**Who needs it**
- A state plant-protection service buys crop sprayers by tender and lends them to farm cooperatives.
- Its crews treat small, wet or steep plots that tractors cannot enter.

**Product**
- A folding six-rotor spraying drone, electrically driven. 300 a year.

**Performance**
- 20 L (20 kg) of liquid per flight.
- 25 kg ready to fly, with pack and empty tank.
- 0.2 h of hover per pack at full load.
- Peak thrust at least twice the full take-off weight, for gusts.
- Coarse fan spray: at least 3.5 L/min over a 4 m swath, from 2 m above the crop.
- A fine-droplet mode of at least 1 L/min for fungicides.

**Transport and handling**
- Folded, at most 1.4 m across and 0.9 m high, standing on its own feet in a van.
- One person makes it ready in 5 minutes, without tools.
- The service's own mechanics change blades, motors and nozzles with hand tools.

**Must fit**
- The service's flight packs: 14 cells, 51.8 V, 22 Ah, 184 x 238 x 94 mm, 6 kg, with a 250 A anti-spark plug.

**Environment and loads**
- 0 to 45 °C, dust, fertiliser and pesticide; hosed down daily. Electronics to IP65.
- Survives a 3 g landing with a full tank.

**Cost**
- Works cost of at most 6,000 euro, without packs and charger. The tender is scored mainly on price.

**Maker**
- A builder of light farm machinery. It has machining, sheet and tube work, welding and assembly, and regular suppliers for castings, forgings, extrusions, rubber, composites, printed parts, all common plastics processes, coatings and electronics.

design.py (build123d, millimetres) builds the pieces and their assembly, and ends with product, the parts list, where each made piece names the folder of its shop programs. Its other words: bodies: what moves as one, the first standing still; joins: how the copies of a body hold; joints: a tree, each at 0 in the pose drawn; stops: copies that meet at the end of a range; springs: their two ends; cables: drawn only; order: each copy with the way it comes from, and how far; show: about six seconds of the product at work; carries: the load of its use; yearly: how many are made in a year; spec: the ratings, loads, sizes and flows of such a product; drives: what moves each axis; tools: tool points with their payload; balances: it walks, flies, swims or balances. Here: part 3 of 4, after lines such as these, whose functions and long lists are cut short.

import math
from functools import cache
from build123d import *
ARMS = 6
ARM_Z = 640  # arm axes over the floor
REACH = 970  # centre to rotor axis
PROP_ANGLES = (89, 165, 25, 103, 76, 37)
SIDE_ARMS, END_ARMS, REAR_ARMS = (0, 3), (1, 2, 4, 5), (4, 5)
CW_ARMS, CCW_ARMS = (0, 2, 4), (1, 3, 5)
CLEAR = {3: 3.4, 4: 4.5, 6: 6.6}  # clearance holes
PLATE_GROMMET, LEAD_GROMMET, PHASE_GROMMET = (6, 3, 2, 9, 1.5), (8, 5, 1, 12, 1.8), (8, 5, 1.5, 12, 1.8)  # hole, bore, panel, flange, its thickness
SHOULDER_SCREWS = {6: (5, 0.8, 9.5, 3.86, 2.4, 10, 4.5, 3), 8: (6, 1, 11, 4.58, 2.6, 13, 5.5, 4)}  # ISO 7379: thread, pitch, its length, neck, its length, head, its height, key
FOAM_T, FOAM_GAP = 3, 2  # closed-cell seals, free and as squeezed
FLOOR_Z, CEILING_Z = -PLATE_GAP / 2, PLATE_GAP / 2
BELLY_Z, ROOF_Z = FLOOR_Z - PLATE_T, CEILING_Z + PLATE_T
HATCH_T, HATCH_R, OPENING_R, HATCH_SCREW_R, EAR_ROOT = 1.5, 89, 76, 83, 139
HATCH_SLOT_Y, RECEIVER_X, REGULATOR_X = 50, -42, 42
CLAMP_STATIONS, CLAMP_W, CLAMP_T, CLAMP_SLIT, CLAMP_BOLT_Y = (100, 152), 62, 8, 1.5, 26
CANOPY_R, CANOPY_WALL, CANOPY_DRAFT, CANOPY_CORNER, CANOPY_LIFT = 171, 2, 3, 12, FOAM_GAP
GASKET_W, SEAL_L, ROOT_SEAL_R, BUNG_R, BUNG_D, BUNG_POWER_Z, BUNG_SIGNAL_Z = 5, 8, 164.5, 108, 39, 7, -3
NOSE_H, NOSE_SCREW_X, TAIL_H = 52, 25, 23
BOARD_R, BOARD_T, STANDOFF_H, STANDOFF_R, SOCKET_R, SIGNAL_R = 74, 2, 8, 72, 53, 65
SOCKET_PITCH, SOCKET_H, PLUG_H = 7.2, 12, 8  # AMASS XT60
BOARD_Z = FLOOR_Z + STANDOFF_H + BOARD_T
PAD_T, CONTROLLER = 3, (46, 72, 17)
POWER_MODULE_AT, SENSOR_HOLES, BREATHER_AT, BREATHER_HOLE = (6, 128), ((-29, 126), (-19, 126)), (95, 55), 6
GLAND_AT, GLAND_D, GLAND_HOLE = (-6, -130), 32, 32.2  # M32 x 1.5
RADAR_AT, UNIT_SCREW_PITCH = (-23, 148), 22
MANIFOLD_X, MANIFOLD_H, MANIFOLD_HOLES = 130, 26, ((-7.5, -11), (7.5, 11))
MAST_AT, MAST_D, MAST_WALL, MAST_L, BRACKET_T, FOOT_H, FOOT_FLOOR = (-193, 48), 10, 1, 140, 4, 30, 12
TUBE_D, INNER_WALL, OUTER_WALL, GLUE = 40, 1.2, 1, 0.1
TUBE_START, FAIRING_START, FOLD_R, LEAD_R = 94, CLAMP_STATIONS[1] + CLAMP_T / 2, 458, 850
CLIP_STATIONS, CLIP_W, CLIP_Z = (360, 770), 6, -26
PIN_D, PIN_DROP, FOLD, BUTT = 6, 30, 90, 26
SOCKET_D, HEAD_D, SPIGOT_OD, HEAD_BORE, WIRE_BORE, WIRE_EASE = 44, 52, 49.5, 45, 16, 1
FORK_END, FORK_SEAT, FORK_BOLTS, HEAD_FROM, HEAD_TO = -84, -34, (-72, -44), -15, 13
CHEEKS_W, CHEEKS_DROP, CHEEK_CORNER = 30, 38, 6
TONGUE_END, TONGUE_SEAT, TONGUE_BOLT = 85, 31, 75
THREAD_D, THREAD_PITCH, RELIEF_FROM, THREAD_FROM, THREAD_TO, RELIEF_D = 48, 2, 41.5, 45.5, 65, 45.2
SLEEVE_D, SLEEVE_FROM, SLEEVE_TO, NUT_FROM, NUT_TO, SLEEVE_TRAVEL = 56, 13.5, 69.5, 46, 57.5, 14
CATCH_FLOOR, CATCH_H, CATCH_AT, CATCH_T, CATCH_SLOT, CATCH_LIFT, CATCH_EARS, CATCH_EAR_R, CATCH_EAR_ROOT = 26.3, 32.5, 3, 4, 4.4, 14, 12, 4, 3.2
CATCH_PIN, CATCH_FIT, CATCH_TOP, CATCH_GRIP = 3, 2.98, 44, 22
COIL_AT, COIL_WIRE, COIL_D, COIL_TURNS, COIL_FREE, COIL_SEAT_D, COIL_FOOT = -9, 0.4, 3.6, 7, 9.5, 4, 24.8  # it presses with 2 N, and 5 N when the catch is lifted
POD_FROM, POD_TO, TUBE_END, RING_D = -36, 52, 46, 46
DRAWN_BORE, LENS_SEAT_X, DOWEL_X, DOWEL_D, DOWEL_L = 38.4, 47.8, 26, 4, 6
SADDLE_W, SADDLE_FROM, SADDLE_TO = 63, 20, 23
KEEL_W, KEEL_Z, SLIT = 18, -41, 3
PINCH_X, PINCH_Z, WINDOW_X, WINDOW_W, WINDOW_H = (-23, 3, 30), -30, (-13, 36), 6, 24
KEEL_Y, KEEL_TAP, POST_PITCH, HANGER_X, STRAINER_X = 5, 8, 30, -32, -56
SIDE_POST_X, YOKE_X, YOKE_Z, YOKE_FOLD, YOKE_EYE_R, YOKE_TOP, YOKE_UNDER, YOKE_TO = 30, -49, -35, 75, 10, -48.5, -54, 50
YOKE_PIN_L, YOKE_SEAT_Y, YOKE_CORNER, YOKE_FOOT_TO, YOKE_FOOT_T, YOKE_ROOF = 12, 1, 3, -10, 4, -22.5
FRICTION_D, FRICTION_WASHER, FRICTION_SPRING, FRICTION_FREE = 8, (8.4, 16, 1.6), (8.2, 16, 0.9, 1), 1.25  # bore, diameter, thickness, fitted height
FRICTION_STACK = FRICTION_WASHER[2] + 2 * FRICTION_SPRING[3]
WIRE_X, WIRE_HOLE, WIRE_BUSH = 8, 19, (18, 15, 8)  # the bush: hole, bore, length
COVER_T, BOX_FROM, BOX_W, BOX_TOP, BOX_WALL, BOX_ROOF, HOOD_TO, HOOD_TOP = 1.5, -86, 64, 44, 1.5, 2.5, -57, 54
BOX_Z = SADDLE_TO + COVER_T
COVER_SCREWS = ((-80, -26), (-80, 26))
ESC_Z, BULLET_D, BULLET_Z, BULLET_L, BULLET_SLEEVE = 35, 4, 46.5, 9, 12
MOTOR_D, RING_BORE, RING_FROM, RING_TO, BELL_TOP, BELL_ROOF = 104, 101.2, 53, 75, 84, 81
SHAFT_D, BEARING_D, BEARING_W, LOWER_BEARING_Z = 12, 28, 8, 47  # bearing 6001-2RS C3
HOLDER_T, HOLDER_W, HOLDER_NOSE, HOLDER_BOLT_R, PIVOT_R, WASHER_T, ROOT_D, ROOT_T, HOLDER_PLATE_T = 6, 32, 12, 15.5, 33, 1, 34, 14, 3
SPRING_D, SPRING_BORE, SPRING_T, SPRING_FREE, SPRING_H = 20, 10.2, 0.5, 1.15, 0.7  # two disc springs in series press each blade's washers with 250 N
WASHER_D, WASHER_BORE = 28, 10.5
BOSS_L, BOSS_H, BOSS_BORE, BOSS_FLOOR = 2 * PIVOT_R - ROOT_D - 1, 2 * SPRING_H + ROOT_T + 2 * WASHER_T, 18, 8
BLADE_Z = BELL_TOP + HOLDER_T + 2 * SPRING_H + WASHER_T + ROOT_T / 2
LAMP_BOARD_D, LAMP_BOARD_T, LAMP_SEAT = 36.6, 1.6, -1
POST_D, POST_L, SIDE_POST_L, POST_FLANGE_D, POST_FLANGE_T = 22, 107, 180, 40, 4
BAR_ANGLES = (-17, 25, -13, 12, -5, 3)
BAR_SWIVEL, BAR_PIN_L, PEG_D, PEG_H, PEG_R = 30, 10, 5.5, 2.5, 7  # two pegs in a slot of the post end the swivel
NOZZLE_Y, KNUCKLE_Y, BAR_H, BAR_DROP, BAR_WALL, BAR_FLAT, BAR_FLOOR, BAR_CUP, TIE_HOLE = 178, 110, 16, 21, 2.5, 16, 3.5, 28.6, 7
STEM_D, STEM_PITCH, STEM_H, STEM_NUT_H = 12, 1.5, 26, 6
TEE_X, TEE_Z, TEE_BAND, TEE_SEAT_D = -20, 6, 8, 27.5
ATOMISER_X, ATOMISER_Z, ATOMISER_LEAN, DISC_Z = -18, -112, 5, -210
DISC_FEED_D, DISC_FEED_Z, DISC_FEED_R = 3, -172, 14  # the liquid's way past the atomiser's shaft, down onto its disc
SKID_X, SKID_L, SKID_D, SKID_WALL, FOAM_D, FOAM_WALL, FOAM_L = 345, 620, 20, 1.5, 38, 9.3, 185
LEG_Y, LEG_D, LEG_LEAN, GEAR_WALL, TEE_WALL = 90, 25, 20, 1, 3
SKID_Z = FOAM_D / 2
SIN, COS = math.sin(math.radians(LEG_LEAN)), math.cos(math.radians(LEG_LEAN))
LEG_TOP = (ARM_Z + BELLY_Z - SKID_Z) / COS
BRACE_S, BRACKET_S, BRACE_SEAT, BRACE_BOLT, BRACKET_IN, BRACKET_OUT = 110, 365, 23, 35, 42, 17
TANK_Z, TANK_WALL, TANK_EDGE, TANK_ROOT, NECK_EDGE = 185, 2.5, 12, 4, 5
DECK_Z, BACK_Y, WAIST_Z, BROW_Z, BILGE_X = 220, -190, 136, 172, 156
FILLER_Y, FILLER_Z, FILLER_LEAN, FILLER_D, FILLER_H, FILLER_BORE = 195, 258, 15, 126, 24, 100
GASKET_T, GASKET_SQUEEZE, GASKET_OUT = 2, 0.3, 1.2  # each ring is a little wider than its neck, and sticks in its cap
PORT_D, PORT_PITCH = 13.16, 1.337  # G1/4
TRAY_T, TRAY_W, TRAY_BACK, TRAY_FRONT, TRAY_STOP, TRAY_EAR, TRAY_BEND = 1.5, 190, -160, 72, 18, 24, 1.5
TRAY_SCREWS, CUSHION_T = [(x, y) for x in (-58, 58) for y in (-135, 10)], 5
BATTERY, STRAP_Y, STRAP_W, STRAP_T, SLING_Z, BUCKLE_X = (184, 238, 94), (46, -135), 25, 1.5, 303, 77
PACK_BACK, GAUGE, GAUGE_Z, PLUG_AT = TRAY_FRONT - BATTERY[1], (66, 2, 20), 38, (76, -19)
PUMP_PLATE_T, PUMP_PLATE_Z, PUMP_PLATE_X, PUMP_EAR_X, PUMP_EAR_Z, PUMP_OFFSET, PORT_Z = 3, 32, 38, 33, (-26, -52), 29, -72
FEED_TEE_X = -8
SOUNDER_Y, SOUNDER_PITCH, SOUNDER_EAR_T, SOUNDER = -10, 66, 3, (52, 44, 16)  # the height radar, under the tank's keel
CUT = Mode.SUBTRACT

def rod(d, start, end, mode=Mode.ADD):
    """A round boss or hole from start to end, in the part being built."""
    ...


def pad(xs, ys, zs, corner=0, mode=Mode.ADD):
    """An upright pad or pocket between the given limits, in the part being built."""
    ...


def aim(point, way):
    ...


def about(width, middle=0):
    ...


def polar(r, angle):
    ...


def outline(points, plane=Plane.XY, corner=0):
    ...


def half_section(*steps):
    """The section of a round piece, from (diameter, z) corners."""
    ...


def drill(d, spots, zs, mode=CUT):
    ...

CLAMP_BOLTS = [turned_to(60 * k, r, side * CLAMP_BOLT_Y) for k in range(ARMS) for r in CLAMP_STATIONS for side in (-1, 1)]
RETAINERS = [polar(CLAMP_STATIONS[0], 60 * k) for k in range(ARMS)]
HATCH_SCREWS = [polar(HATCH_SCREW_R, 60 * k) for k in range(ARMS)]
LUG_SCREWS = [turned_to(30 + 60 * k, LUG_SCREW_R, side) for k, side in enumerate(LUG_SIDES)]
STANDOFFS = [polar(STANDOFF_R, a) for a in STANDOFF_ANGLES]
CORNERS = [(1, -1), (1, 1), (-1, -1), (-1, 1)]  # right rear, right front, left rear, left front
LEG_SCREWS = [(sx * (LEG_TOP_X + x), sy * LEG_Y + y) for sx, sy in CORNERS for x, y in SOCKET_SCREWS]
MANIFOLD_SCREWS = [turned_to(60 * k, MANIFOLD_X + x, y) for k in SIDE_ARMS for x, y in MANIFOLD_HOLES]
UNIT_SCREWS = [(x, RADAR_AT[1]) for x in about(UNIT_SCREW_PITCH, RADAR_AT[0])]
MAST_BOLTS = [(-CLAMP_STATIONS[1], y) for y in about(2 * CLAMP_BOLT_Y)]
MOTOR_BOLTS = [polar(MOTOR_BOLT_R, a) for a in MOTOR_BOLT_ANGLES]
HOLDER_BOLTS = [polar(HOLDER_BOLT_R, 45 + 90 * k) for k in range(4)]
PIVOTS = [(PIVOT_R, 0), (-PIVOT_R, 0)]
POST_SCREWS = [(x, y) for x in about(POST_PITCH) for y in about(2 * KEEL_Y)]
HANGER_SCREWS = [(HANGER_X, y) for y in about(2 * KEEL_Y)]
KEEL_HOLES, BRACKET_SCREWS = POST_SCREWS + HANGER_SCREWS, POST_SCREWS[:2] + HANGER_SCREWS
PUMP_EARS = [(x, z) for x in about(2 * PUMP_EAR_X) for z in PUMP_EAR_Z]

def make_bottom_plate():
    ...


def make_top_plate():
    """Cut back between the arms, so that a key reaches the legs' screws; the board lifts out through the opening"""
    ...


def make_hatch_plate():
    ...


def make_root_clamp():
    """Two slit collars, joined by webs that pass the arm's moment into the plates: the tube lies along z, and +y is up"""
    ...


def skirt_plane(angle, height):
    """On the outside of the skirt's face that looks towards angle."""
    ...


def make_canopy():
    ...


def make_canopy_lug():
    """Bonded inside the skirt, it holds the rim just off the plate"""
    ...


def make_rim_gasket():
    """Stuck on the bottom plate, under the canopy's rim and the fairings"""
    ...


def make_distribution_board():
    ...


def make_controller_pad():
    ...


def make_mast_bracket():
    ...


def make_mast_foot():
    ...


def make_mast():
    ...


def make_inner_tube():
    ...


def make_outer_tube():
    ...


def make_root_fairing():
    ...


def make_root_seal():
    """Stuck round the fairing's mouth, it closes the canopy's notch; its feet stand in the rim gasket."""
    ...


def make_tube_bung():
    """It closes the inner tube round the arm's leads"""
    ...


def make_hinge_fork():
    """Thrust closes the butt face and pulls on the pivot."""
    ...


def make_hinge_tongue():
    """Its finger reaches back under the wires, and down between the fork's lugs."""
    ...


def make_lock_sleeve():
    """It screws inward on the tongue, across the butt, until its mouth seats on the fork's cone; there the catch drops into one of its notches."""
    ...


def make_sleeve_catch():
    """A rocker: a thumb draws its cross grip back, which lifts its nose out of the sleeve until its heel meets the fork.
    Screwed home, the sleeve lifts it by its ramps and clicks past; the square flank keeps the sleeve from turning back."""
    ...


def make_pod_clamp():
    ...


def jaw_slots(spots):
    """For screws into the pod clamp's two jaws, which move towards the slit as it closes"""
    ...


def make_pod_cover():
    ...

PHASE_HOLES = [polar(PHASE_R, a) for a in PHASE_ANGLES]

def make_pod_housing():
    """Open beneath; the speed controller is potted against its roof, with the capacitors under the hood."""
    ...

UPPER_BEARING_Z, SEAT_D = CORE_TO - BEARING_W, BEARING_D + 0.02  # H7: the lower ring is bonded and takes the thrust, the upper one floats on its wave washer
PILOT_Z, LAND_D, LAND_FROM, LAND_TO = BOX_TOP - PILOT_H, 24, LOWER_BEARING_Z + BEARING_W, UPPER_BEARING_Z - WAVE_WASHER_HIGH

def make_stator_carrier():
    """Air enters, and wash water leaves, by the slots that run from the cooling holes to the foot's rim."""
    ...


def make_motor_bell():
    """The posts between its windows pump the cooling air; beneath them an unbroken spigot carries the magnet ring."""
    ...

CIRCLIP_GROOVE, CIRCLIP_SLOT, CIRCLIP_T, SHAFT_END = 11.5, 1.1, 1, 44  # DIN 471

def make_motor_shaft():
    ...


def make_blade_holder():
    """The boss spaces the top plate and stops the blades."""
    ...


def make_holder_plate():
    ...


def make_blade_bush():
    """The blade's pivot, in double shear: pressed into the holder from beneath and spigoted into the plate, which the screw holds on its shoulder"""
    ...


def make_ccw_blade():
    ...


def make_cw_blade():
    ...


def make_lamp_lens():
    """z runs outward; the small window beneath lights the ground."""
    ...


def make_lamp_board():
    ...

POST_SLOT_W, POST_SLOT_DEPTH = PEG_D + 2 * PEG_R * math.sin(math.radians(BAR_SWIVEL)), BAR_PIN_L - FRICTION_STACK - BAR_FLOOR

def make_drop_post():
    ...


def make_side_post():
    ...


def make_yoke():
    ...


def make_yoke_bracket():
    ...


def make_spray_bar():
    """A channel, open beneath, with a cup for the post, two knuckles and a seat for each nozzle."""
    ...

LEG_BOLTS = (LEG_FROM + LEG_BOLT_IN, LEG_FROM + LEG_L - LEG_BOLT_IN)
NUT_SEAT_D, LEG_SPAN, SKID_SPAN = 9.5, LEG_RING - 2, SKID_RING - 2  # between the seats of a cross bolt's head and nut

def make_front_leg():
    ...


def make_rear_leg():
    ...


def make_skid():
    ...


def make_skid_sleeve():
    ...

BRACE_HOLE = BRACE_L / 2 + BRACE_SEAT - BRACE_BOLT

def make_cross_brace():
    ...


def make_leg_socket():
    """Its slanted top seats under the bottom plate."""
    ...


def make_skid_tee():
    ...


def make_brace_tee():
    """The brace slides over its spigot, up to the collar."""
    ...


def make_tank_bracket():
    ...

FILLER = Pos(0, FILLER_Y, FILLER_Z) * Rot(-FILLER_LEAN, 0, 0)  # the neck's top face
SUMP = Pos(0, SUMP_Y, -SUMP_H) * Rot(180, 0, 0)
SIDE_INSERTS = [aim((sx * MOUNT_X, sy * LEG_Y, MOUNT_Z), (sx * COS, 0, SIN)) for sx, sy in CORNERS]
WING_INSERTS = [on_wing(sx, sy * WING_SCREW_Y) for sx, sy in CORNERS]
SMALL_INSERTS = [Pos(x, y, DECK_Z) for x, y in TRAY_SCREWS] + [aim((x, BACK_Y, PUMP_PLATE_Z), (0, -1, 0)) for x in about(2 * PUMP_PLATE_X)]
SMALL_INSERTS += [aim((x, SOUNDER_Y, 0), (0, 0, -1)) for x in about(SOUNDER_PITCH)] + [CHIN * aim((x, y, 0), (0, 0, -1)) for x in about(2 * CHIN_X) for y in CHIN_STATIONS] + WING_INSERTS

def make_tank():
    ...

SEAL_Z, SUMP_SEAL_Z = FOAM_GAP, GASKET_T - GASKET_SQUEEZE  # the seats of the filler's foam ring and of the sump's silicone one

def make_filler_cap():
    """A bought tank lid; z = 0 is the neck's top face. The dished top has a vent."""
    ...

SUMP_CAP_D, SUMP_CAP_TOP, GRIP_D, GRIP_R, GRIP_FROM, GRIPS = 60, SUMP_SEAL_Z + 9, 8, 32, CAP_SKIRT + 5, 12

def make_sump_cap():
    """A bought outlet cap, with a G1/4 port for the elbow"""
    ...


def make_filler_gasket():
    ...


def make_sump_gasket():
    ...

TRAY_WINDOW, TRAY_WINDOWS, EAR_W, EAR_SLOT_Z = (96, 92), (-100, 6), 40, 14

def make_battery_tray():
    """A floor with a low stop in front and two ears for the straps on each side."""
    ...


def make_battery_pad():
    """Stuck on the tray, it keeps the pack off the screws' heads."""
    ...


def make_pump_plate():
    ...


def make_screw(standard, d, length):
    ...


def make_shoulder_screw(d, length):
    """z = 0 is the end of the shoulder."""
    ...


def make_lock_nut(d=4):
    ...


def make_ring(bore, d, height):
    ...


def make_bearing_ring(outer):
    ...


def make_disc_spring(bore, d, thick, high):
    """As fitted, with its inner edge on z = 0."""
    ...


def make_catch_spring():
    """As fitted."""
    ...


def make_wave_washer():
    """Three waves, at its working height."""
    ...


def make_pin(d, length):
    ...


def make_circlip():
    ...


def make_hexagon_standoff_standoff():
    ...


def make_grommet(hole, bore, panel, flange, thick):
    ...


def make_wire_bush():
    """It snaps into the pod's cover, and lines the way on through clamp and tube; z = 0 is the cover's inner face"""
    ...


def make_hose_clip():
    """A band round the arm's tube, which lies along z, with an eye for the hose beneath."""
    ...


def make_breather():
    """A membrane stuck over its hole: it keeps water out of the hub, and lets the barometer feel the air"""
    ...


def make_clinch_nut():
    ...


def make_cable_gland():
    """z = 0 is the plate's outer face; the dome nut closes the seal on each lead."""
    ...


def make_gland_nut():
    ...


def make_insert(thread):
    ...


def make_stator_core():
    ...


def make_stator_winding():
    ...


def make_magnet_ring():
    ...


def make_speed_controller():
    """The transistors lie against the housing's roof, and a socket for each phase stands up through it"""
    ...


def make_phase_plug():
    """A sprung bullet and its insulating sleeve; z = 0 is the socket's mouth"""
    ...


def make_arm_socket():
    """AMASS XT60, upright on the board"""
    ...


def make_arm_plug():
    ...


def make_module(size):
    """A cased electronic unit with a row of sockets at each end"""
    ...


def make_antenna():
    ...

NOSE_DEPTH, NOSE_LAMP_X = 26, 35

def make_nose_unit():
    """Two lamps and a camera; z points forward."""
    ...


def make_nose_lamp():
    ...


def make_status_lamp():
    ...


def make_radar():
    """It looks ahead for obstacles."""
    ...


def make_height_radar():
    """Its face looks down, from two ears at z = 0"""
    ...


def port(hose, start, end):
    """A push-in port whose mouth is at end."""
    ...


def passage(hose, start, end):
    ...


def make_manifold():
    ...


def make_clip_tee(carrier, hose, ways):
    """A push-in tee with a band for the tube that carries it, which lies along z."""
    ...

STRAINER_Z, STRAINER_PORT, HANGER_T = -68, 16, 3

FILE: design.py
def make_line_strainer():
    bowl, inlet, outlet = [(STRAINER_X + x, 0, STRAINER_Z) for x in (0, -STRAINER_PORT, STRAINER_PORT)]
    with BuildPart() as strainer:
        pad((STRAINER_X - 8, HANGER_X + 5), about(KEEL_W), (KEEL_Z - HANGER_T, KEEL_Z), 3)
        revolve(half_section((0, 12), (22, 12), (22, -8), (26, -8), (26, -14), (20, -14), (18, -26), (0, -26)).moved(Pos(STRAINER_X, 0, STRAINER_Z)), Axis((STRAINER_X, 0, 0), (0, 0, 1)))
        rod(12, bowl, (STRAINER_X, 0, KEEL_Z))
        rod(10, bowl, (STRAINER_X, -15, STRAINER_Z))
        pad(about(18, STRAINER_X), (-19, -15), about(8, STRAINER_Z), 1)  # the shut-off cock's handle
        for shape in (port, passage):
            for mouth in (inlet, outlet):
                shape(6, bowl, mouth)
        extrude(jaw_slots(HANGER_SCREWS), KEEL_Z - HANGER_T, mode=CUT)
    return strainer.part


VALVE_TOP, VALVE_Z, VALVE_Y = -80, -92, 14


def make_atomiser_hanger():
    with BuildPart() as hanger:
        pad((HANGER_X - 5, ATOMISER_X + 10), about(KEEL_W), (YOKE_UNDER - HANGER_T, YOKE_UNDER), 3)
        rod(16, (ATOMISER_X, 0, YOKE_UNDER), (ATOMISER_X, 0, VALVE_TOP))
        drill(CLEAR[3], HANGER_SCREWS, (YOKE_UNDER - HANGER_T, YOKE_UNDER))
    return hanger.part


ATOMISER = Pos(ATOMISER_X, 0, ATOMISER_Z) * Rot(0, ATOMISER_LEAN, 0)


def make_atomiser_valve():
    x = ATOMISER_X
    with BuildPart() as valve:
        pad(about(18, x), about(44), (ATOMISER_Z + 4, VALVE_TOP), 5)
        port(6, (x, VALVE_Y, VALVE_Z), (x - 18, VALVE_Y, VALVE_Z))
        rod(10, (x, 0, VALVE_Z), (x, -28, VALVE_Z))
        pad(about(18, x), (-32, -28), about(8, VALVE_Z), 1)  # the cock's handle
        with Locations(ATOMISER):
            drill(17, [(0, 0)], (-22, 6), Mode.ADD)
            drill(12, [(0, 0)], (-22, -4))  # M12 x 1.5
            drill(5, [(0, 0)], (-4, 20))
        passage(6, (x, VALVE_Y, VALVE_Z), (x - 18, VALVE_Y, VALVE_Z))
        passage(5, (x, VALVE_Y, VALVE_Z), (x, -3, VALVE_Z))
        passage(6, (x, 0, VALVE_Z), (x + 9, 0, VALVE_Z))
    return valve.part


ORIFICE_D = 1.1  # 0.67 L/min at 2.3 bar, as much as an arm's two tips


def make_metering_valve():
    """The drop tube holds it in the cock's outlet: an orifice over a check valve, which is drawn open"""
    with BuildPart() as cartridge:
        revolve(half_section((5, -10), (11.8, -10), (11.8, -4), (ORIFICE_D, -4), (ORIFICE_D, -5), (5, -5)))
    return cartridge.part


def make_atomiser_tube():
    with BuildPart() as drop:
        revolve(half_section((5, -10), (12, -10), (12, -22), (20, -22), (20, -102), (5, -102)))
    return drop.part


def make_atomiser_motor():
    with BuildPart() as motor:
        revolve(half_section((5, -102), (18, -102), (18, -168), (42, -170), (50, -176), (50, -204), (56, DISC_Z + 1), (6.1, DISC_Z + 1), (6.1, -190), (5, -190)))
        passage(DISC_FEED_D, (0, 0, DISC_FEED_Z), (DISC_FEED_R, 0, DISC_Z))
    return motor.part


def make_atomiser_disc():
    with BuildPart() as disc:
        revolve(half_section((0, -190), (6, -190), (6, DISC_Z), (60, DISC_Z), (96, DISC_Z - 7), (96, DISC_Z - 11), (56, DISC_Z - 5), (0, DISC_Z - 5)))
    return disc.part


NOZZLE_L = 42


def make_nozzle_body():
    """The diaphragm valve that stops it dripping points to +y."""
    with BuildPart() as nozzle:
        revolve(half_section((0, STEM_H), (10, STEM_H), (10, STEM_H - 2), (STEM_D, STEM_H - 2), (STEM_D, 0), (19, 0), (19, -5), (16, -6), (16, -12), (22, -14), (22, -NOZZLE_L), (0, -NOZZLE_L)))
        for d, start, end in ((19, 0, 14), (30, 14, 26), (17, 26, 38)):
            rod(d, (0, start, -24), (0, end, -24))
        for k in range(6):
            x, z = polar(14.5, 60 * k)
            rod(4, (x, 14, z - 24), (x, 26, z - 24))
        drill(6, [(0, 0)], (8, STEM_H))
        drill(4, [(0, 0)], (-NOZZLE_L, 8))
    return nozzle.part


def make_nozzle_nut():
    with BuildPart() as nut:
        with BuildSketch():
            RegularPolygon(8.5, 6, major_radius=False, rotation=30)
            Circle(STEM_D / 2, mode=CUT)
        extrude(amount=STEM_NUT_H)
    return nut.part


def make_nozzle_cap():
    with BuildPart() as cap:
        revolve(half_section((0, 0), (29, 0), (29, -15), (22, -20), (11, -20), (9, -25), (0, -25)))
        pad(about(42), about(5), (-16, -2), 2)  # wings
        drill(4, [(0, 0)], (-22, 0))
        rod(1.5, (0, -14, -18), (0, 14, -18), CUT)  # the tip's air inlets, out through the cone
        pad(about(0.8), about(12), (-25, -21.5), mode=CUT)  # the fan's slit
    return cap.part


def make_lead_plug():
    with BuildPart() as plug:
        revolve(half_section((0, 0), (6, 0), (11, -16), (11, -30), (14, -30), (14, -44), (9, -44), (9, -36), (0, -36)))
    return plug.part


def make_filler_strainer():
    """It hangs in the neck by its rim"""
    with BuildPart() as basket:
        revolve(half_section((97.5, 1.2), (105, 1.2), (105, 0), (FILLER_BORE - 0.5, 0), (96, -30), (78, -110), (0, -110), (0, -109), (76.5, -109), (94.3, -30)))
        with Locations((0, 0, -110)):
            with PolarLocations(24, 8):
                Cylinder(4, 4, mode=CUT)
    return basket.part


ELBOW_Z, ELBOW_REACH = 15.5, 23.5


def make_outlet_elbow():
    with BuildPart() as elbow:
        rod(PORT_D, (0, 0, -7), (0, 0, 0))
        with BuildSketch():
            RegularPolygon(8, 6, major_radius=False)
        extrude(amount=5.5)
        rod(15, (0, 0, 5.5), (0, 0, 23))
        port(8, (0, 0, ELBOW_Z), (ELBOW_REACH, 0, ELBOW_Z))
        passage(5.6, (0, 0, -7), (0, 0, ELBOW_Z + 2))
        passage(8, (0, 0, ELBOW_Z), (ELBOW_REACH, 0, ELBOW_Z))
    return elbow.part


PUMP_PORT, PUMP_EAR_T = 42, 5


def make_pump():
    """Upright, with its head beneath; z = 0 is at the plate's top screws, and the ears face +y."""
    with BuildPart() as pump:
        revolve(half_section((0, -12), (40, -12), (50, -17), (50, -56), (0, -56)))
        extrude(outline([(-28, -54), (28, -54), (24, -88), (10, -99), (-10, -99), (-24, -88)], Plane.XZ, 5), 22, both=True)
        pad(about(2 * PUMP_EAR_X + 10), (PUMP_OFFSET - PUMP_EAR_T, PUMP_OFFSET), (PUMP_EAR_Z[1] - 5, PUMP_EAR_Z[0] + 5))
        pad(about(24), (15, PUMP_OFFSET), (PUMP_EAR_Z[1] - 5, PUMP_EAR_Z[0] + 5))
        for x, z in ((-21, -61), (21, -61), (-19, -83), (19, -83), (0, -93)):
            rod(6, (x, 0, z), (x, -25, z))  # cover screws
        for x in (-8, 8):
            rod(11, (x, -21, -64), (x, -21, -84))  # valve chambers
        chamber = Vector(0, -12, PORT_Z)
        port(8, chamber, chamber - Vector(PUMP_PORT, 0, 0))  # the inlet takes the 8 mm hose
        rod(10, chamber, chamber + Vector(PUMP_PORT, 0, 0))  # the outlet's spigot carries the flowmeter
        for side, bore in ((-1, 8), (1, 6)):
            passage(bore, chamber + Vector(side * 12, 0, 0), chamber + Vector(side * PUMP_PORT, 0, 0))
        pad(about(26), (-17, -9), about(14, PORT_Z), mode=CUT)  # pumping chamber
        revolve(half_section((0, -12), (6.1, -12), (6.1, -21), (31, -21), (31, -51), (6.1, -51), (6.1, -66), (16, -66), (16, -78), (0, -78)), mode=CUT)
        for x, z in PUMP_EARS:
            rod(CLEAR[3], (x, PUMP_OFFSET - PUMP_EAR_T, z), (x, PUMP_OFFSET, z), CUT)
    return pump.part


def make_pump_rotor():
    """Armature and eccentric"""
    with BuildPart() as rotor:
        revolve(half_section((0, -12), (6, -12), (6, -22), (30, -22), (30, -50), (6, -50), (6, -78), (0, -78)))
        drill(12, [(1.5, 0)], (-76, -68), Mode.ADD)
    return rotor.part


METER_FROM, METER_MID, METER_TO, METER_PORT = 32, 66, 100, 114


def make_flowmeter_body():
    with BuildPart() as body:
        rod(27, (METER_FROM, 0, 0), (METER_MID, 0, 0))
        rod(10, (METER_FROM, 0, 0), (PUMP_PORT, 0, 0), CUT)
        passage(6, (METER_FROM, 0, 0), (METER_MID, 0, 0))
    return body.part


def make_flowmeter_head():
    with BuildPart() as head:
        pad((METER_MID, METER_TO), about(32), (-20, 22), 8)
        port(8, (METER_TO, 0, 0), (METER_PORT, 0, 0))
        passage(8, (METER_MID, 0, 0), (METER_PORT, 0, 0))
    return head.part


def make_battery():
    with BuildPart() as pack:
        pad(about(BATTERY[0]), about(BATTERY[1]), (0, BATTERY[2]))
        fillet(pack.edges(), 6)
        add(make_battery_gauge(), mode=CUT)
    return pack.part


def make_battery_gauge():
    """The window of the charge gauge, in the pack's rear face."""
    with BuildPart() as window:
        pad(about(GAUGE[0]), about(GAUGE[1], (GAUGE[1] - BATTERY[1]) / 2), about(GAUGE[2], GAUGE_Z))
    return window.part


PLUG_HALF, PLUG_W, PLUG_T = 44, 32, 18


def make_main_plug(socket):
    """Half of the anti-spark pair; they mate at x = 0."""
    with BuildPart() as plug:
        pad((0, PLUG_HALF) if socket else (-PLUG_HALF, 0), about(PLUG_W), (0, PLUG_T), 4)
        pad((0, 14), about(24 if socket else 24.02), (3, PLUG_T - 3), mode=CUT if socket else Mode.ADD)
    return plug.part


def make_top_strap():
    """Over the pack, and back on itself through each ear."""
    inner, top, slot = BATTERY[0] / 2, TRAY_T + CUSHION_T + BATTERY[2], EAR_SLOT_Z + 2
    ear = TRAY_W / 2 + TRAY_T
    half = [(inner - 3, top), (inner, top - 3), (inner, slot - STRAP_T), (ear + STRAP_T, slot - STRAP_T), (ear + STRAP_T, TRAY_EAR + 12), (ear, TRAY_EAR + 12),
            (ear, slot), (inner + STRAP_T, slot), (inner + STRAP_T, top - 2.4), (inner - 2.4, top + STRAP_T)]
    with BuildPart() as strap:
        extrude(outline(half + [(-x, z) for x, z in half[::-1]], Plane.XZ), STRAP_W / 2, both=True)
    return strap.part


SLING_S = (TANK_Z + SLING_Z - SKID_Z) / COS


def make_rear_strap():
    """From one rear leg round the back of the pack to the other."""
    leg_x, corner = SKID_X - SLING_S * SIN, TRAY_W / 2 - 2
    half = [(corner, PACK_BACK), (leg_x - 4, -LEG_Y - 4), (leg_x - 2.8, -LEG_Y - 4.9), (corner + 0.8, PACK_BACK - STRAP_T)]
    with BuildPart() as strap:
        extrude(outline(half + [(-x, y) for x, y in half[::-1]]), STRAP_W / 2, both=True)
        for x in about(2 * BUCKLE_X):
            pad(about(20, x), (PACK_BACK - STRAP_T - 3, PACK_BACK - STRAP_T), about(STRAP_W + 6))  # buckles
            pad(about(13, x), (PACK_BACK - STRAP_T - 3, PACK_BACK - STRAP_T), about(STRAP_W - 1), mode=CUT)
        loops = [Pos(side * leg_x, -LEG_Y, 0) * Rot(0, -side * LEG_LEAN, 0) for side in (-1, 1)]
        with Locations(*loops):
            Cylinder(LEG_D / 2 + STRAP_T, STRAP_W + 8)
            Cylinder(LEG_D / 2, 80, mode=CUT)
    return strap.part


# ---------------------------------------------------------------- Places
UP, DOWN, OUT, IN, LEFT, RIGHT = (0, 0, 1), (0, 0, -1), (1, 0, 0), (-1, 0, 0), (0, 1, 0), (0, -1, 0)
ALONG, ACROSS = Rot(0, 90, 0), Rot(90, 0, 0)  # they lay a piece's z along the arm, and across it to the right
HUB, TANK_AT = Pos(0, 0, ARM_Z), Pos(0, 0, TANK_Z)
CANOPY = HUB * Pos(0, 0, FLOOR_Z + CANOPY_LIFT)
NOSE = CANOPY * skirt_plane(90, NOSE_H)
ARM = [HUB * Rot(0, 0, 60 * k) for k in range(ARMS)]
HINGE = [arm * Pos(FOLD_R, 0, 0) for arm in ARM]
POD = [arm * Pos(REACH, 0, 0) for arm in ARM]
ROTOR = [pod * Rot(0, 0, PROP_ANGLES[k] - 60 * k) for k, pod in enumerate(POD)]
PIVOT = [[rotor * Rot(0, 0, half) * Pos(PIVOT_R, 0, BLADE_Z) for half in (0, 180)] for rotor in ROTOR]
KEEL = [pod * Pos(0, 0, YOKE_UNDER if k in SIDE_ARMS else KEEL_Z) for k, pod in enumerate(POD)]  # the face that the spray gear hangs from
POST = [keel * Pos(SIDE_POST_X * (k in SIDE_ARMS), 0, 0) for k, keel in enumerate(KEEL)]
BAR = [post * Pos(0, 0, -SIDE_POST_L if k in SIDE_ARMS else -POST_L) * Rot(0, 0, BAR_ANGLES[k]) for k, post in enumerate(POST)]
NOZZLE = [[bar * Rot(0, 0, half) * Pos(0, NOZZLE_Y, -BAR_DROP - BAR_H) for half in (0, 180)] for bar in BAR]
LEG = [Pos(sx * SKID_X, sy * LEG_Y, SKID_Z) * Rot(0, 0, 90 - 90 * sx) * Rot(0, -LEG_LEAN, 0) for sx, sy in CORNERS]
BRACE = Pos(0, -LEG_Y, SKID_Z + BRACE_S * COS)
FEED_TEE = BRACE * Pos(FEED_TEE_X, 0, 0) * ALONG
TRAY = TANK_AT * Pos(0, 0, DECK_Z)
HEIGHT_RADAR = TANK_AT * Pos(0, SOUNDER_Y, 0)
PACK = TRAY * Pos(0, PACK_BACK + BATTERY[1] / 2, TRAY_T + CUSHION_T)
MAIN_PLUG = PACK * Pos(*PLUG_AT, BATTERY[2])
PUMP_PLATE = TANK_AT * Pos(0, BACK_Y, PUMP_PLATE_Z)
PUMP = PUMP_PLATE * Pos(0, -PUMP_PLATE_T - PUMP_OFFSET, 0)
METER = PUMP * Pos(0, -12, PORT_Z)
ELBOW = TANK_AT * SUMP * Pos(0, 0, SUMP_CAP_TOP) * Rot(0, 0, 135)
MANIFOLD = [ARM[k] * Pos(MANIFOLD_X, 0, BELLY_Z) for k in SIDE_ARMS]
MAST = HUB * Pos(*MAST_AT, BELLY_Z)
HOLDER_TOP = BELL_TOP + HOLDER_T + BOSS_H
PLUG_DROP = -78

# Shoulder screws: the end of the shoulder, with z towards the head
HINGE_PINS = [hinge * Pos(0, CHEEKS_W / 2, -PIN_DROP) * ACROSS for hinge in HINGE]
BAR_PINS = [bar * Pos(0, 0, POST_SLOT_DEPTH) * Rot(180, 0, 0) for bar in BAR]
YOKE_PINS = [POD[k] * Pos(YOKE_X, YOKE_SEAT_Y, YOKE_Z) * ACROSS for k in SIDE_ARMS]
HINGE_WASHER = (5.3, 10, 1)

# Cross bolts: the middle of the hole, with z towards the head, and the width that they span
ARM_BOLTS = [(hinge * Pos(x, 0, 0) * ACROSS * Rot(0, 0, 90), SOCKET_D) for hinge in HINGE for x in (*FORK_BOLTS, TONGUE_BOLT)]
LEG_CROSS = [(leg * p, LEG_SPAN) for leg, (sx, sy) in zip(LEG, CORNERS) for p in (aim((0, 0, LEG_BOLTS[0]), OUT), aim((0, 0, LEG_BOLTS[1]), (0, sx * sy, 0)))]
LEG_CROSS += [(LEG[i] * aim((0, 0, BRACE_S), (0, -CORNERS[i][0], 0)), LEG_SPAN) for i in (0, 2)]
SKID_CROSS = [(leg * aim((0, 0, 0), OUT), SKID_SPAN) for leg in LEG]
BRACE_WASHER_T = 0.8
BRACE_CROSS = [(BRACE * aim((x, 0, 0), RIGHT), SKID_D + 2 * BRACE_WASHER_T) for x in about(2 * BRACE_HOLE)]


def heads(bolts):
    return [place * Pos(0, 0, span / 2) for place, span in bolts]


def nuts(bolts):
    return [place * Pos(0, 0, -span / 2) * Rot(180, 0, 0) for place, span in bolts]


def above(frames, spots, z):
    return [frame * Pos(x, y, z) for frame in frames for x, y in spots]


def beneath(frames, spots, z):
    return [place * Rot(180, 0, 0) for place in above(frames, spots, z)]


def spring_pairs(pins, length):
    """Two disc springs under each head, rim to rim."""
    return [pin * place for pin in pins for place in (Pos(0, 0, length - 2 * FRICTION_SPRING[3]) * Rot(180, 0, 0), Pos(0, 0, length))]


def copies(piece, places, then=Location()):
    return [place * then * piece for place in places]


def some(frames, arms):
    return [frames[k] for k in arms]


# Screws that go into metal take medium threadlocker; cross bolts have lock nuts.
SCREWS = {
    "Root bolt": ("ISO4762", 4, 35), "Belly screw": ("ISO7380", 4, 12), "Retaining screw": ("ISO4762", 3, 10), "Hatch screw": ("ISO7380", 3, 6), "Board screw": ("ISO7380", 3, 5),
    "Unit screw": ("ISO7380", 3, 8), "Canopy screw": ("ISO7380", 3, 8), "Socket screw": ("ISO4762", 4, 10), "Mast screw": ("ISO7380", 4, 10), "Manifold screw": ("ISO4762", 3, 30),
    "Arm bolt": ("ISO4762", 4, 50), "Pinch screw": ("ISO4762", 4, 16), "Motor screw": ("ISO4762", 4, 35), "Cover screw": ("ISO7380", 3, 6),
    "Holder screw": ("ISO7380", 4, 35), "Blade screw": ("ISO7380", 6, 10), "Post screw": ("ISO4762", 3, 10), "Bracket screw": ("ISO4762", 3, 10),
    "Hanger screw": ("ISO4762", 3, 8), "Leg bolt": ("ISO7380", 4, 35), "Skid bolt": ("ISO7380", 4, 30), "Brace bolt": ("ISO7380", 4, 28),
    "Tank bolt": ("ISO4762", 6, 70), "Insert screw": ("ISO7380", 4, 10), "Blanking screw": ("ISO4762", 4, 8), "Pump screw": ("ISO4762", 3, 8),
}


def screws(name, places):
    return copies(make_screw(*SCREWS[name]), places)


if __name__ == "__main__":
    lock_nut, lamp_board, friction_washer, friction_spring = make_lock_nut(), make_lamp_board(), make_ring(*FRICTION_WASHER), make_disc_spring(*FRICTION_SPRING)
    pivots = [p for pair in PIVOT for p in pair]
    nozzles = [p for pair in NOZZLE for p in pair]
    bearings = [pod * Pos(0, 0, z) for pod in POD for z in (LOWER_BEARING_Z, UPPER_BEARING_Z)]
    lamps = [pod * Pos(POD_TO, 0, 0) * ALONG for pod in POD]
    on_bracket = [any(math.dist(spot, m) < 1 for m in MAST_BOLTS) for spot in CLAMP_BOLTS]
    sounder_screws = beneath([HEIGHT_RADAR], [(x, 0) for x in about(SOUNDER_PITCH)], -SOUNDER_EAR_T)
    assembly = Compound(children=[
        HUB * Pos(0, 0, BELLY_Z) * make_bottom_plate(),  # Bottom plate-1
        HUB * Pos(0, 0, CEILING_Z) * make_top_plate(),  # Top plate-1
        HUB * Pos(0, 0, ROOF_Z) * make_hatch_plate(),  # Hatch plate-1
        *copies(make_root_clamp(), ARM, Pos(sum(CLAMP_STATIONS) / 2, 0, 0) * ALONG * Rot(0, 0, 90)),  # Root clamp
        *screws("Root bolt", above([HUB], CLAMP_BOLTS, ROOF_Z)),  # Root bolt
        *screws("Belly screw", [beneath([HUB], [spot], BELLY_Z - BRACKET_T * low)[0] for spot, low in zip(CLAMP_BOLTS, on_bracket)]),  # Belly screw
        *screws("Retaining screw", above([HUB], RETAINERS, ROOF_Z)),  # Retaining screw
        *screws("Hatch screw", above([HUB], HATCH_SCREWS, ROOF_Z + HATCH_T)),  # Hatch screw
        *copies(make_clinch_nut(), beneath([HUB], HATCH_SCREWS, CEILING_Z)),  # Hatch nut
        HUB * Pos(0, 0, FLOOR_Z) * make_rim_gasket(),  # Rim gasket-1
        HUB * Pos(*BREATHER_AT, FLOOR_Z) * make_breather(),  # Breather-1
        CANOPY * make_canopy(),  # Canopy-1
        *copies(make_canopy_lug(), [HUB * Pos(x, y, FLOOR_Z) * Rot(0, 0, 30 + 60 * k) for k, (x, y) in enumerate(LUG_SCREWS)]),  # Canopy lug
        *screws("Canopy screw", beneath([HUB], LUG_SCREWS, BELLY_Z)),  # Canopy screw
        NOSE * make_nose_unit(),  # Nose unit-1
        *copies(make_nose_lamp(), above([NOSE], [(x, 0) for x in about(2 * NOSE_LAMP_X)], NOSE_DEPTH)),  # Nose lamp
        CANOPY * skirt_plane(270, TAIL_H) * make_status_lamp(),  # Status lamp-1
        *copies(make_hexagon_standoff_standoff(), above([HUB], STANDOFFS, FLOOR_Z)),  # Standoff
        HUB * Pos(0, 0, BOARD_Z - BOARD_T) * make_distribution_board(),  # Distribution board-1
        *screws("Board screw", beneath([HUB], STANDOFFS, BELLY_Z) + above([HUB], STANDOFFS, BOARD_Z)),  # Board screw
        *copies(make_arm_socket(), ARM, Pos(SOCKET_R, 0, BOARD_Z)),  # Arm socket
        *copies(make_arm_plug(), ARM, Pos(SOCKET_R, 0, BOARD_Z + SOCKET_H)),  # Arm plug
        HUB * Pos(0, 0, BOARD_Z) * make_controller_pad(),  # Controller pad-1
        HUB * Pos(0, 0, BOARD_Z + PAD_T) * make_module(CONTROLLER),  # Flight controller-1
        HUB * Pos(*POWER_MODULE_AT, FLOOR_Z) * make_module((40, 34, 14)),  # Power module-1
        HUB * Pos(RECEIVER_X, 0, ROOF_Z + HATCH_T) * make_module((28, 42, 12)),  # Receiver-1
        HUB * Pos(REGULATOR_X, 0, ROOF_Z + HATCH_T) * make_module((34, 47, 24)),  # Pump regulator-1
        HUB * aim((*GLAND_AT, BELLY_Z), DOWN) * make_cable_gland(),  # Cable gland-1
        HUB * Pos(*GLAND_AT, FLOOR_Z) * make_gland_nut(),  # Gland nut-1
        *[HUB * Pos(*at, FLOOR_Z) * make_grommet(*PLATE_GROMMET) for at in SENSOR_HOLES],  # Plate grommet
        HUB * Pos(*RADAR_AT, BELLY_Z) * make_radar(),  # Radar-1
        *copies(make_manifold(), MANIFOLD),  # Manifold
        *screws("Manifold screw", beneath([HUB], MANIFOLD_SCREWS, BELLY_Z - MANIFOLD_H)),  # Manifold screw
        *copies(make_clinch_nut(), above([HUB], MANIFOLD_SCREWS, FLOOR_Z)),  # Manifold nut
        *screws("Unit screw", above([HUB], UNIT_SCREWS, FLOOR_Z) + beneath([NOSE], [(x, 0) for x in about(2 * NOSE_SCREW_X)], -CANOPY_WALL)),  # Unit screw
        HUB * Pos(0, 0, BELLY_Z - BRACKET_T) * make_mast_bracket(),  # Mast bracket-1
        MAST * make_mast_foot(),  # Mast foot-1
        *screws("Mast screw", beneath([MAST], [(0, 0)], -BRACKET_T)),  # Mast screw
        MAST * Pos(0, 0, FOOT_FLOOR) * make_mast(),  # Mast-1
        MAST * Pos(0, 0, FOOT_FLOOR + MAST_L) * make_antenna(),  # Antenna-1

        *copies(make_inner_tube(), ARM, ALONG),  # Inner tube
        *copies(make_root_fairing(), ARM, Pos(FAIRING_START, 0, 0) * ALONG),  # Root fairing
        *copies(make_root_seal(), ARM, Pos(ROOT_SEAL_R, 0, 0) * ALONG),  # Root seal
        *copies(make_tube_bung(), ARM, Pos(BUNG_R, 0, 0) * ALONG),  # Tube bung
        *copies(make_hinge_fork(), HINGE, ALONG),  # Hinge fork
        *copies(make_hinge_tongue(), HINGE, ALONG),  # Hinge tongue
        *copies(make_shoulder_screw(PIN_D, CHEEKS_W), HINGE_PINS),  # Hinge pin
        *copies(make_ring(*HINGE_WASHER), beneath(HINGE_PINS, [(0, 0)], 0)),  # Hinge washer
        *copies(make_lock_nut(5), beneath(HINGE_PINS, [(0, 0)], -HINGE_WASHER[2])),  # Hinge nut
        *copies(make_lock_sleeve(), HINGE, ALONG),  # Lock sleeve
        *copies(make_sleeve_catch(), HINGE, ALONG),  # Sleeve catch
        *copies(make_pin(CATCH_PIN, CATCH_EARS), HINGE, Pos(CATCH_AT, CATCH_EARS / 2, CATCH_H) * ACROSS),  # Catch pin
        *copies(make_catch_spring(), HINGE, Pos(COIL_AT, 0, COIL_FOOT)),  # Catch spring
        *copies(make_outer_tube(), ARM, ALONG),  # Outer tube
        *screws("Arm bolt", heads(ARM_BOLTS)),  # Arm bolt
        *copies(lock_nut, nuts(ARM_BOLTS)),  # Arm nut
        *copies(make_hose_clip(), above(ARM, [(r, 0) for r in CLIP_STATIONS], 0), ALONG),  # Hose clip
        *copies(make_grommet(*LEAD_GROMMET), ARM, aim((LEAD_R, 0, -TUBE_D / 2), DOWN)),  # Lead grommet

        *copies(make_lead_plug(), some(ARM, REAR_ARMS), Pos(LEAD_R + 6, 0, PLUG_DROP)),  # Lead plug

        *copies(make_pod_clamp(), POD),  # Pod clamp
        *copies(make_pin(DOWEL_D, DOWEL_L), POD, Pos(DOWEL_X, 0, SADDLE_TO - DOWEL_L)),  # Pod dowel
        *screws("Pinch screw", [pod * aim((x, -KEEL_W / 2, PINCH_Z), RIGHT) for pod in POD for x in PINCH_X]),  # Pinch screw
        *copies(make_pod_cover(), POD, Pos(0, 0, SADDLE_TO)),  # Pod cover
        *copies(make_wire_bush(), POD, Pos(WIRE_X, 0, BOX_Z)),  # Wire bush
        *screws("Cover screw", beneath(POD, COVER_SCREWS, SADDLE_TO)),  # Cover screw
        *copies(make_pod_housing(), POD),  # Pod housing
        *copies(make_grommet(*PHASE_GROMMET), above(POD, PHASE_HOLES, BOX_TOP)),  # Phase grommet
        *copies(make_speed_controller(), POD),  # Speed controller
        *copies(make_phase_plug(), above(POD, PHASE_HOLES, BULLET_Z)),  # Phase plug
        *screws("Motor screw", beneath(POD, MOTOR_BOLTS, SADDLE_FROM)),  # Motor screw
        *copies(make_lamp_lens(), lamps),  # Lamp lens
        *copies(lamp_board, some(lamps, END_ARMS), Pos(0, 0, LAMP_SEAT - LAMP_BOARD_T)),  # Green lamp board
        *copies(lamp_board, some(lamps, SIDE_ARMS), Pos(0, 0, LAMP_SEAT - LAMP_BOARD_T)),  # Red lamp board
        *copies(make_stator_carrier(), POD),  # Stator carrier
        *copies(make_stator_core(), POD),  # Stator core
        *copies(make_stator_winding(), POD),  # Stator winding
        *copies(make_bearing_ring(True), bearings),  # Bearing outer ring
        *copies(make_bearing_ring(False), bearings),  # Bearing inner ring
        *copies(make_wave_washer(), POD, Pos(0, 0, LAND_TO)),  # Wave washer
        *copies(make_magnet_ring(), ROTOR),  # Magnet ring
        *copies(make_motor_bell(), ROTOR),  # Motor bell
        *copies(make_motor_shaft(), ROTOR),  # Motor shaft
        *copies(make_circlip(), ROTOR, Pos(0, 0, LOWER_BEARING_Z - CIRCLIP_T)),  # Circlip
        *copies(make_blade_holder(), ROTOR, Pos(0, 0, BELL_TOP)),  # Blade holder
        *copies(make_holder_plate(), ROTOR, Pos(0, 0, HOLDER_TOP)),  # Holder plate
        *screws("Holder screw", above(ROTOR, HOLDER_BOLTS, HOLDER_TOP + HOLDER_PLATE_T)),  # Holder screw
        *screws("Blade screw", above(ROTOR, PIVOTS, HOLDER_TOP + HOLDER_PLATE_T)),  # Blade screw
        *copies(make_blade_bush(), above(ROTOR, PIVOTS, BELL_TOP)),  # Blade bush
        *copies(make_disc_spring(SPRING_BORE, SPRING_D, SPRING_T, SPRING_H), [p for rotor in ROTOR for side in (above, beneath) for p in side([rotor], PIVOTS, BELL_TOP + HOLDER_T + SPRING_H)]),  # Disc spring
        *copies(make_ring(WASHER_BORE, WASHER_D, WASHER_T), [p * Pos(0, 0, z) for pair in PIVOT for z in (-ROOT_T / 2 - WASHER_T, ROOT_T / 2) for p in pair]),  # Blade washer
        *copies(make_cw_blade(), [p for k in CW_ARMS for p in PIVOT[k]]),  # CW blade
        *copies(make_ccw_blade(), [p for k in CCW_ARMS for p in PIVOT[k]]),  # CCW blade

        *copies(make_yoke_bracket(), some(POD, SIDE_ARMS)),  # Yoke bracket
        *screws("Bracket screw", beneath(some(POD, SIDE_ARMS), BRACKET_SCREWS, KEEL_Z - YOKE_FOOT_T)),  # Bracket screw
        *copies(make_yoke(), some(POD, SIDE_ARMS)),  # Yoke
        *copies(make_shoulder_screw(FRICTION_D, YOKE_PIN_L), YOKE_PINS),  # Yoke screw
        *copies(friction_washer, YOKE_PINS),  # Yoke washer
        *copies(friction_spring, spring_pairs(YOKE_PINS, YOKE_PIN_L)),  # Yoke spring
        *copies(make_drop_post(), some(POST, END_ARMS)),  # Drop post
        *copies(make_side_post(), some(POST, SIDE_ARMS)),  # Side post
        *screws("Post screw", beneath(POST, POST_SCREWS, -POST_FLANGE_T)),  # Post screw
        *copies(make_clip_tee(TEE_SEAT_D, 6, (LEFT, RIGHT, UP)), BAR, Pos(0, 0, TEE_Z)),  # Nozzle tee
        *copies(make_spray_bar(), BAR),  # Spray bar
        *copies(make_shoulder_screw(FRICTION_D, BAR_PIN_L), BAR_PINS),  # Bar screw
        *copies(friction_washer, BAR_PINS, Pos(0, 0, BAR_PIN_L - FRICTION_STACK)),  # Bar washer
        *copies(friction_spring, spring_pairs(BAR_PINS, BAR_PIN_L)),  # Bar spring
        *copies(make_nozzle_body(), nozzles),  # Nozzle body
        *copies(make_nozzle_cap(), nozzles, Pos(0, 0, -NOZZLE_L)),  # Nozzle cap
        *copies(make_nozzle_nut(), nozzles, Pos(0, 0, BAR_H)),  # Nozzle nut
        *copies(make_line_strainer(), some(POD, END_ARMS)),  # Line strainer
        *copies(make_atomiser_hanger(), some(POD, SIDE_ARMS)),  # Atomiser hanger
        *copies(make_atomiser_valve(), some(POD, SIDE_ARMS)),  # Atomiser valve
        *screws("Hanger screw", beneath(KEEL, HANGER_SCREWS, -HANGER_T)),  # Hanger screw
        *copies(make_metering_valve(), some(POD, SIDE_ARMS), ATOMISER),  # Metering valve
        *copies(make_atomiser_tube(), some(POD, SIDE_ARMS), ATOMISER),  # Atomiser tube
        *copies(make_atomiser_motor(), some(POD, SIDE_ARMS), ATOMISER),  # Atomiser motor
        *copies(make_atomiser_disc(), some(POD, SIDE_ARMS), ATOMISER),  # Atomiser disc

        *copies(make_skid(), [Pos(0, LEG_Y, 0) * leg for leg in LEG[::2]], Rot(90, 0, 0)),  # Skid
        *copies(make_skid_sleeve(), [aim((sx * SKID_X, sy * (SKID_L / 2 + 5 - FOAM_L), SKID_Z), (0, sy, 0)) for sx, sy in CORNERS]),  # Skid sleeve
        *copies(make_skid_tee(), LEG),  # Skid tee
        *copies(make_rear_leg(), LEG[::2]),  # Rear leg
        *copies(make_front_leg(), LEG[1::2]),  # Front leg
        *copies(make_brace_tee(), LEG[::2], Pos(0, 0, BRACE_S)),  # Brace tee
        BRACE * ALONG * make_cross_brace(),  # Cross brace-1
        *copies(make_tank_bracket(), LEG, Pos(0, 0, BRACKET_S)),  # Tank bracket
        *copies(make_leg_socket(), LEG, Pos(0, 0, LEG_TOP)),  # Leg socket
        *screws("Socket screw", above([HUB], LEG_SCREWS, FLOOR_Z)),  # Socket screw
        *screws("Leg bolt", heads(LEG_CROSS)),  # Leg bolt
        *copies(lock_nut, nuts(LEG_CROSS)),  # Leg nut
        *screws("Skid bolt", heads(SKID_CROSS)),  # Skid bolt
        *copies(lock_nut, nuts(SKID_CROSS)),  # Skid nut
        *screws("Brace bolt", heads(BRACE_CROSS)),  # Brace bolt
        *copies(lock_nut, nuts(BRACE_CROSS)),  # Brace nut
        *copies(make_ring(4.3, 9, BRACE_WASHER_T), heads(BRACE_CROSS) + nuts(BRACE_CROSS), Pos(0, 0, -BRACE_WASHER_T)),  # Brace washer
        FEED_TEE * make_clip_tee(SKID_D, 8, (UP, DOWN, RIGHT)),  # Feed tee-1

        TANK_AT * make_tank(),  # Tank-1
        *copies(make_insert(6), [TANK_AT * p for p in SIDE_INSERTS]),  # Tank insert
        *copies(make_insert(4), [TANK_AT * p for p in SMALL_INSERTS]),  # Small insert
        *screws("Blanking screw", [TANK_AT * p for p in WING_INSERTS]),  # Blanking screw
        *screws("Tank bolt", [leg * aim((BRACKET_OUT, 0, BRACKET_S), OUT) for leg in LEG]),  # Tank bolt
        TANK_AT * FILLER * make_filler_strainer(),  # Filler strainer-1
        TANK_AT * FILLER * Pos(0, 0, SEAL_Z - FOAM_T) * make_filler_gasket(),  # Filler gasket-1
        TANK_AT * FILLER * make_filler_cap(),  # Filler cap-1
        TANK_AT * SUMP * Pos(0, 0, -GASKET_SQUEEZE) * make_sump_gasket(),  # Sump gasket-1
        TANK_AT * SUMP * make_sump_cap(),  # Sump cap-1
        ELBOW * make_outlet_elbow(),  # Outlet elbow-1
        TRAY * make_battery_tray(),  # Battery tray-1
        TRAY * Pos(0, 0, TRAY_T) * make_battery_pad(),  # Battery pad-1
        PUMP_PLATE * Rot(90, 0, 0) * make_pump_plate(),  # Pump plate-1
        HEIGHT_RADAR * make_height_radar(),  # Height radar-1
        *screws("Insert screw", above([TRAY], TRAY_SCREWS, TRAY_T) + [PUMP_PLATE * aim((x, -PUMP_PLATE_T, 0), RIGHT) for x in about(2 * PUMP_PLATE_X)] + sounder_screws),  # Insert screw
        PUMP * make_pump(),  # Pump-1
        PUMP * make_pump_rotor(),  # Pump rotor-1
        *screws("Pump screw", [PUMP * aim((x, PUMP_OFFSET - PUMP_EAR_T, z), RIGHT) for x, z in PUMP_EARS]),  # Pump screw
        METER * make_flowmeter_body(),  # Flowmeter body-1
        METER * make_flowmeter_head(),  # Flowmeter head-1
        PACK * make_battery(),  # Battery-1
        PACK * make_battery_gauge(),  # Battery gauge-1
        MAIN_PLUG * make_main_plug(True),  # Battery plug-1
        MAIN_PLUG * make_main_plug(False),  # Main plug-1
        *copies(make_top_strap(), above([TRAY], [(0, y) for y in STRAP_Y], 0)),  # Top strap
        TANK_AT * Pos(0, 0, SLING_Z) * make_rear_strap(),  # Rear strap-1
    ])


# ---------------------------------------------------------------- Product


def xyz(frame, point=(0, 0, 0)):
    return [round(v, 3) for v in (frame * Pos(*point)).position]


def towards(frame, way):
    return [round(v, 6) for v in ((frame * Pos(*way)).position - frame.position).normalized()]


def each(name, k=0, count=1):
    """The copies of a piece that belong to arm, leg or set k."""
    return [f"{name}-{k * count + i + 1}" for i in range(count)]


def one(name, k=0):
    return f"{name}-{k + 1}"


def made(material, finish, **more):
    return {"material": material, "finish": finish, **more}


def bought(name, material, finish, grams, **more):
    return {"bought": name, "material": material, "finish": finish, "grams": grams, **more}


def thread(male, d, pitch, start, end):
    return {"male": male, "d": d, "pitch": pitch, "from": list(start), "to": list(end)}


def tapped(spots, start, end):
    return [thread(False, 3, 0.5, (x, y, start), (x, y, end)) for x, y in spots]


def shoulder_screw(d, length, grams):
    bolt, pitch, reach, _, neck_l, *_ = SHOULDER_SCREWS[d]
    return bought(f"shoulder screw ISO 7379 {d} x {length}, M{bolt}, stainless", "stainless steel", "stainless steel", grams, threads=[thread(True, bolt, pitch, (0, 0, -neck_l), (0, 0, -reach))])


ALU, STRONG, NYLON, BLACK, SILVER, PLASTIC = "aluminium 6061-T6", "aluminium 7075-T6", "PA6-GF30", "#1b1c1f anodised", "aluminium", "#18191b plastic"
MADE = {
    **{name: made(ALU, BLACK) for name in ("Bottom plate", "Top plate", "Hatch plate", "Root clamp", "Mast bracket", "Mast foot", "Mast", "Outer tube", "Blade holder",
                                           "Holder plate", "Hinge fork", "Drop post", "Side post", "Yoke", "Yoke bracket", "Cross brace", "Leg socket", "Pump plate")},
    **{name: made(STRONG, BLACK) for name in ("Inner tube", "Skid", "Rear leg", "Front leg")},
    **{name: made(ALU, SILVER) for name in ("Canopy lug", "Pod clamp", "Pod cover", "Pod housing", "Stator carrier", "Motor bell")},
    **{name: made(NYLON, PLASTIC) for name in ("Root fairing", "Sleeve catch", "Spray bar", "Skid tee", "Brace tee", "Tank bracket")},
    **{name: made(NYLON, "#80858f plastic") for name in ("CW blade", "CCW blade")},
    **{name: made("FR4", mask) for name, mask in (("Distribution board", "green"), ("Green lamp board", "green"), ("Red lamp board", "red"))},
    **{name: made("stainless steel 303", "stainless steel") for name in ("Motor shaft", "Blade bush")},
    **{name: made("foam", "#1c1c1e foam") for name in ("Rim gasket", "Root seal", "Tube bung", "Filler gasket")},  # closed-cell EPDM
    "Sump gasket": made("silicone", "white rubber"),
    "Hinge tongue": made(STRONG, BLACK, threads=[thread(True, THREAD_D, THREAD_PITCH, (0, 0, THREAD_TO), (0, 0, THREAD_FROM))]),
    "Lock sleeve": made(ALU, BLACK, threads=[thread(False, THREAD_D, THREAD_PITCH, (0, 0, NUT_FROM), (0, 0, NUT_TO))]),
    "Canopy": made("ASA", "#f4402a plastic"),
    "Lamp lens": made("PC", "clear"),
    **{name: made("foam", "#2a2a2c foam") for name in ("Controller pad", "Battery pad")},
    "Skid sleeve": made("foam", "#3c3e42 foam"),
    "Battery tray": made("aluminium 5052-H32", BLACK),
    "Tank": made("HDPE", "#eceef2 plastic"),
}
MOTOR = "frameless outrunner motor 9616, 36N42P, 100 KV, 51.8 V, 80 A"
PUMP_UNIT = "brushless motor 12 V 60 W with diaphragm pump head, 5 L/min, 4 bar, 8 mm push-in inlet"
NOZZLE_UNIT = "anti-drip nozzle with compact air-induction fan tip 110-01, M12 x 1.5, 6 mm push-in"
DISC_UNIT = "brushless atomiser motor 12 V 20 W with built-in driver, pulse input and stop on lost signal, disc and drop tube"
COCK = "three-way cock with 50 mesh strainer and hanger, 6 mm push-in"
NOSE_UNIT = "camera with two lamps, 12 V 6 W"
METER_UNIT = "pulse flowmeter 5 V, 0.2 to 6 L/min"
PACK_UNIT = "lithium polymer pack 14S 51.8 V 22 Ah with protection, thermistor, charge gauge, 6 AWG leads and QS12 socket"
BLUE = "#35bfe6 plastic"
BOUGHT = {
    **{name: {"bought": f"{standard} M{d}x{length}", "finish": "stainless steel"} for name, (standard, d, length) in SCREWS.items()},
    **{name: {"bought": "ISO10511 M4", "finish": "stainless steel"} for name in ("Arm nut", "Leg nut", "Skid nut", "Brace nut")},
    **{name: {"bought": "CLINCH M3", "finish": "stainless steel"} for name in ("Hatch nut", "Manifold nut")},
    **{name: bought(f"rubber grommet for a {hole} mm hole, {hole} x {bore}, {panel} mm panel", "rubber", "black rubber", grams, flexible=True) for name, (hole, bore, panel, *_), grams in (
        ("Lead grommet", LEAD_GROMMET, 0.48), ("Phase grommet", PHASE_GROMMET, 0.5))},
    "Plate grommet": bought("sealing rubber grommet for a 6 mm hole and a 3 mm lead, 2 mm panel", "rubber", "black rubber", 0.3, flexible=True),
    "Wire bush": bought("nylon snap bushing for an 18 mm hole, 15 bore x 8", "PA6", PLASTIC, 0.8, flexible=True),
    "Hose clip": bought("nylon hose clip for a 40 mm tube and a 6 mm hose", "PA6", PLASTIC, 1.7),
    "Breather": bought("breather membrane on a self-adhesive polyester ring, 14 mm, IP67", "PET", "white plastic", 0.1),
    "Catch pin": {"bought": f"ISO2338 {CATCH_PIN}x{CATCH_EARS}", "finish": "stainless steel"},
    "Catch spring": bought(f"compression spring {COIL_WIRE} x {COIL_D}, free length {COIL_FREE}, 1 N/mm, stainless", "stainless spring steel 301", "stainless steel", 0.07, flexible=True),
    "Pod dowel": {"bought": f"ISO2338 {DOWEL_D}x{DOWEL_L}", "finish": "stainless steel"},
    "Wave washer": bought("wave spring washer for bearing 6001, 27.6 x 23 x 0.3, 40 N", "spring steel", "bright steel", 0.43, flexible=True),
    "Phase plug": bought("4 mm bullet plug with sleeve, 90 A", "brass", PLASTIC, 1.8),
    "Metering valve": bought(f"metering orifice {ORIFICE_D} mm with anti-drip check valve, 0.5 bar", "acetal", "white plastic", 1),
    "Brace washer": {"bought": "ISO7089 M4", "finish": "stainless steel"},
    "Disc spring": bought(f"disc spring DIN 2093 C, {SPRING_D} x {SPRING_BORE} x {SPRING_T}, 254 N, {SPRING_FREE} free, stainless", "stainless spring steel 301", "stainless steel", 0.91, flexible=True),
    **{name: bought("disc spring DIN 2093 A, {1} x {0} x {2}, 1010 N, {free} free, stainless".format(*FRICTION_SPRING, free=FRICTION_FREE), "stainless spring steel 301", "stainless steel", 1.05)
       for name in ("Bar spring", "Yoke spring")},
    "Hinge pin": shoulder_screw(PIN_D, CHEEKS_W, 10.4),
    "Bar screw": shoulder_screw(FRICTION_D, BAR_PIN_L, 11.1),
    "Yoke screw": shoulder_screw(FRICTION_D, YOKE_PIN_L, 11.9),
    "Hinge washer": {"bought": "ISO7089 M5", "finish": "stainless steel"},
    "Hinge nut": {"bought": "ISO7040 M5", "finish": "stainless steel"},
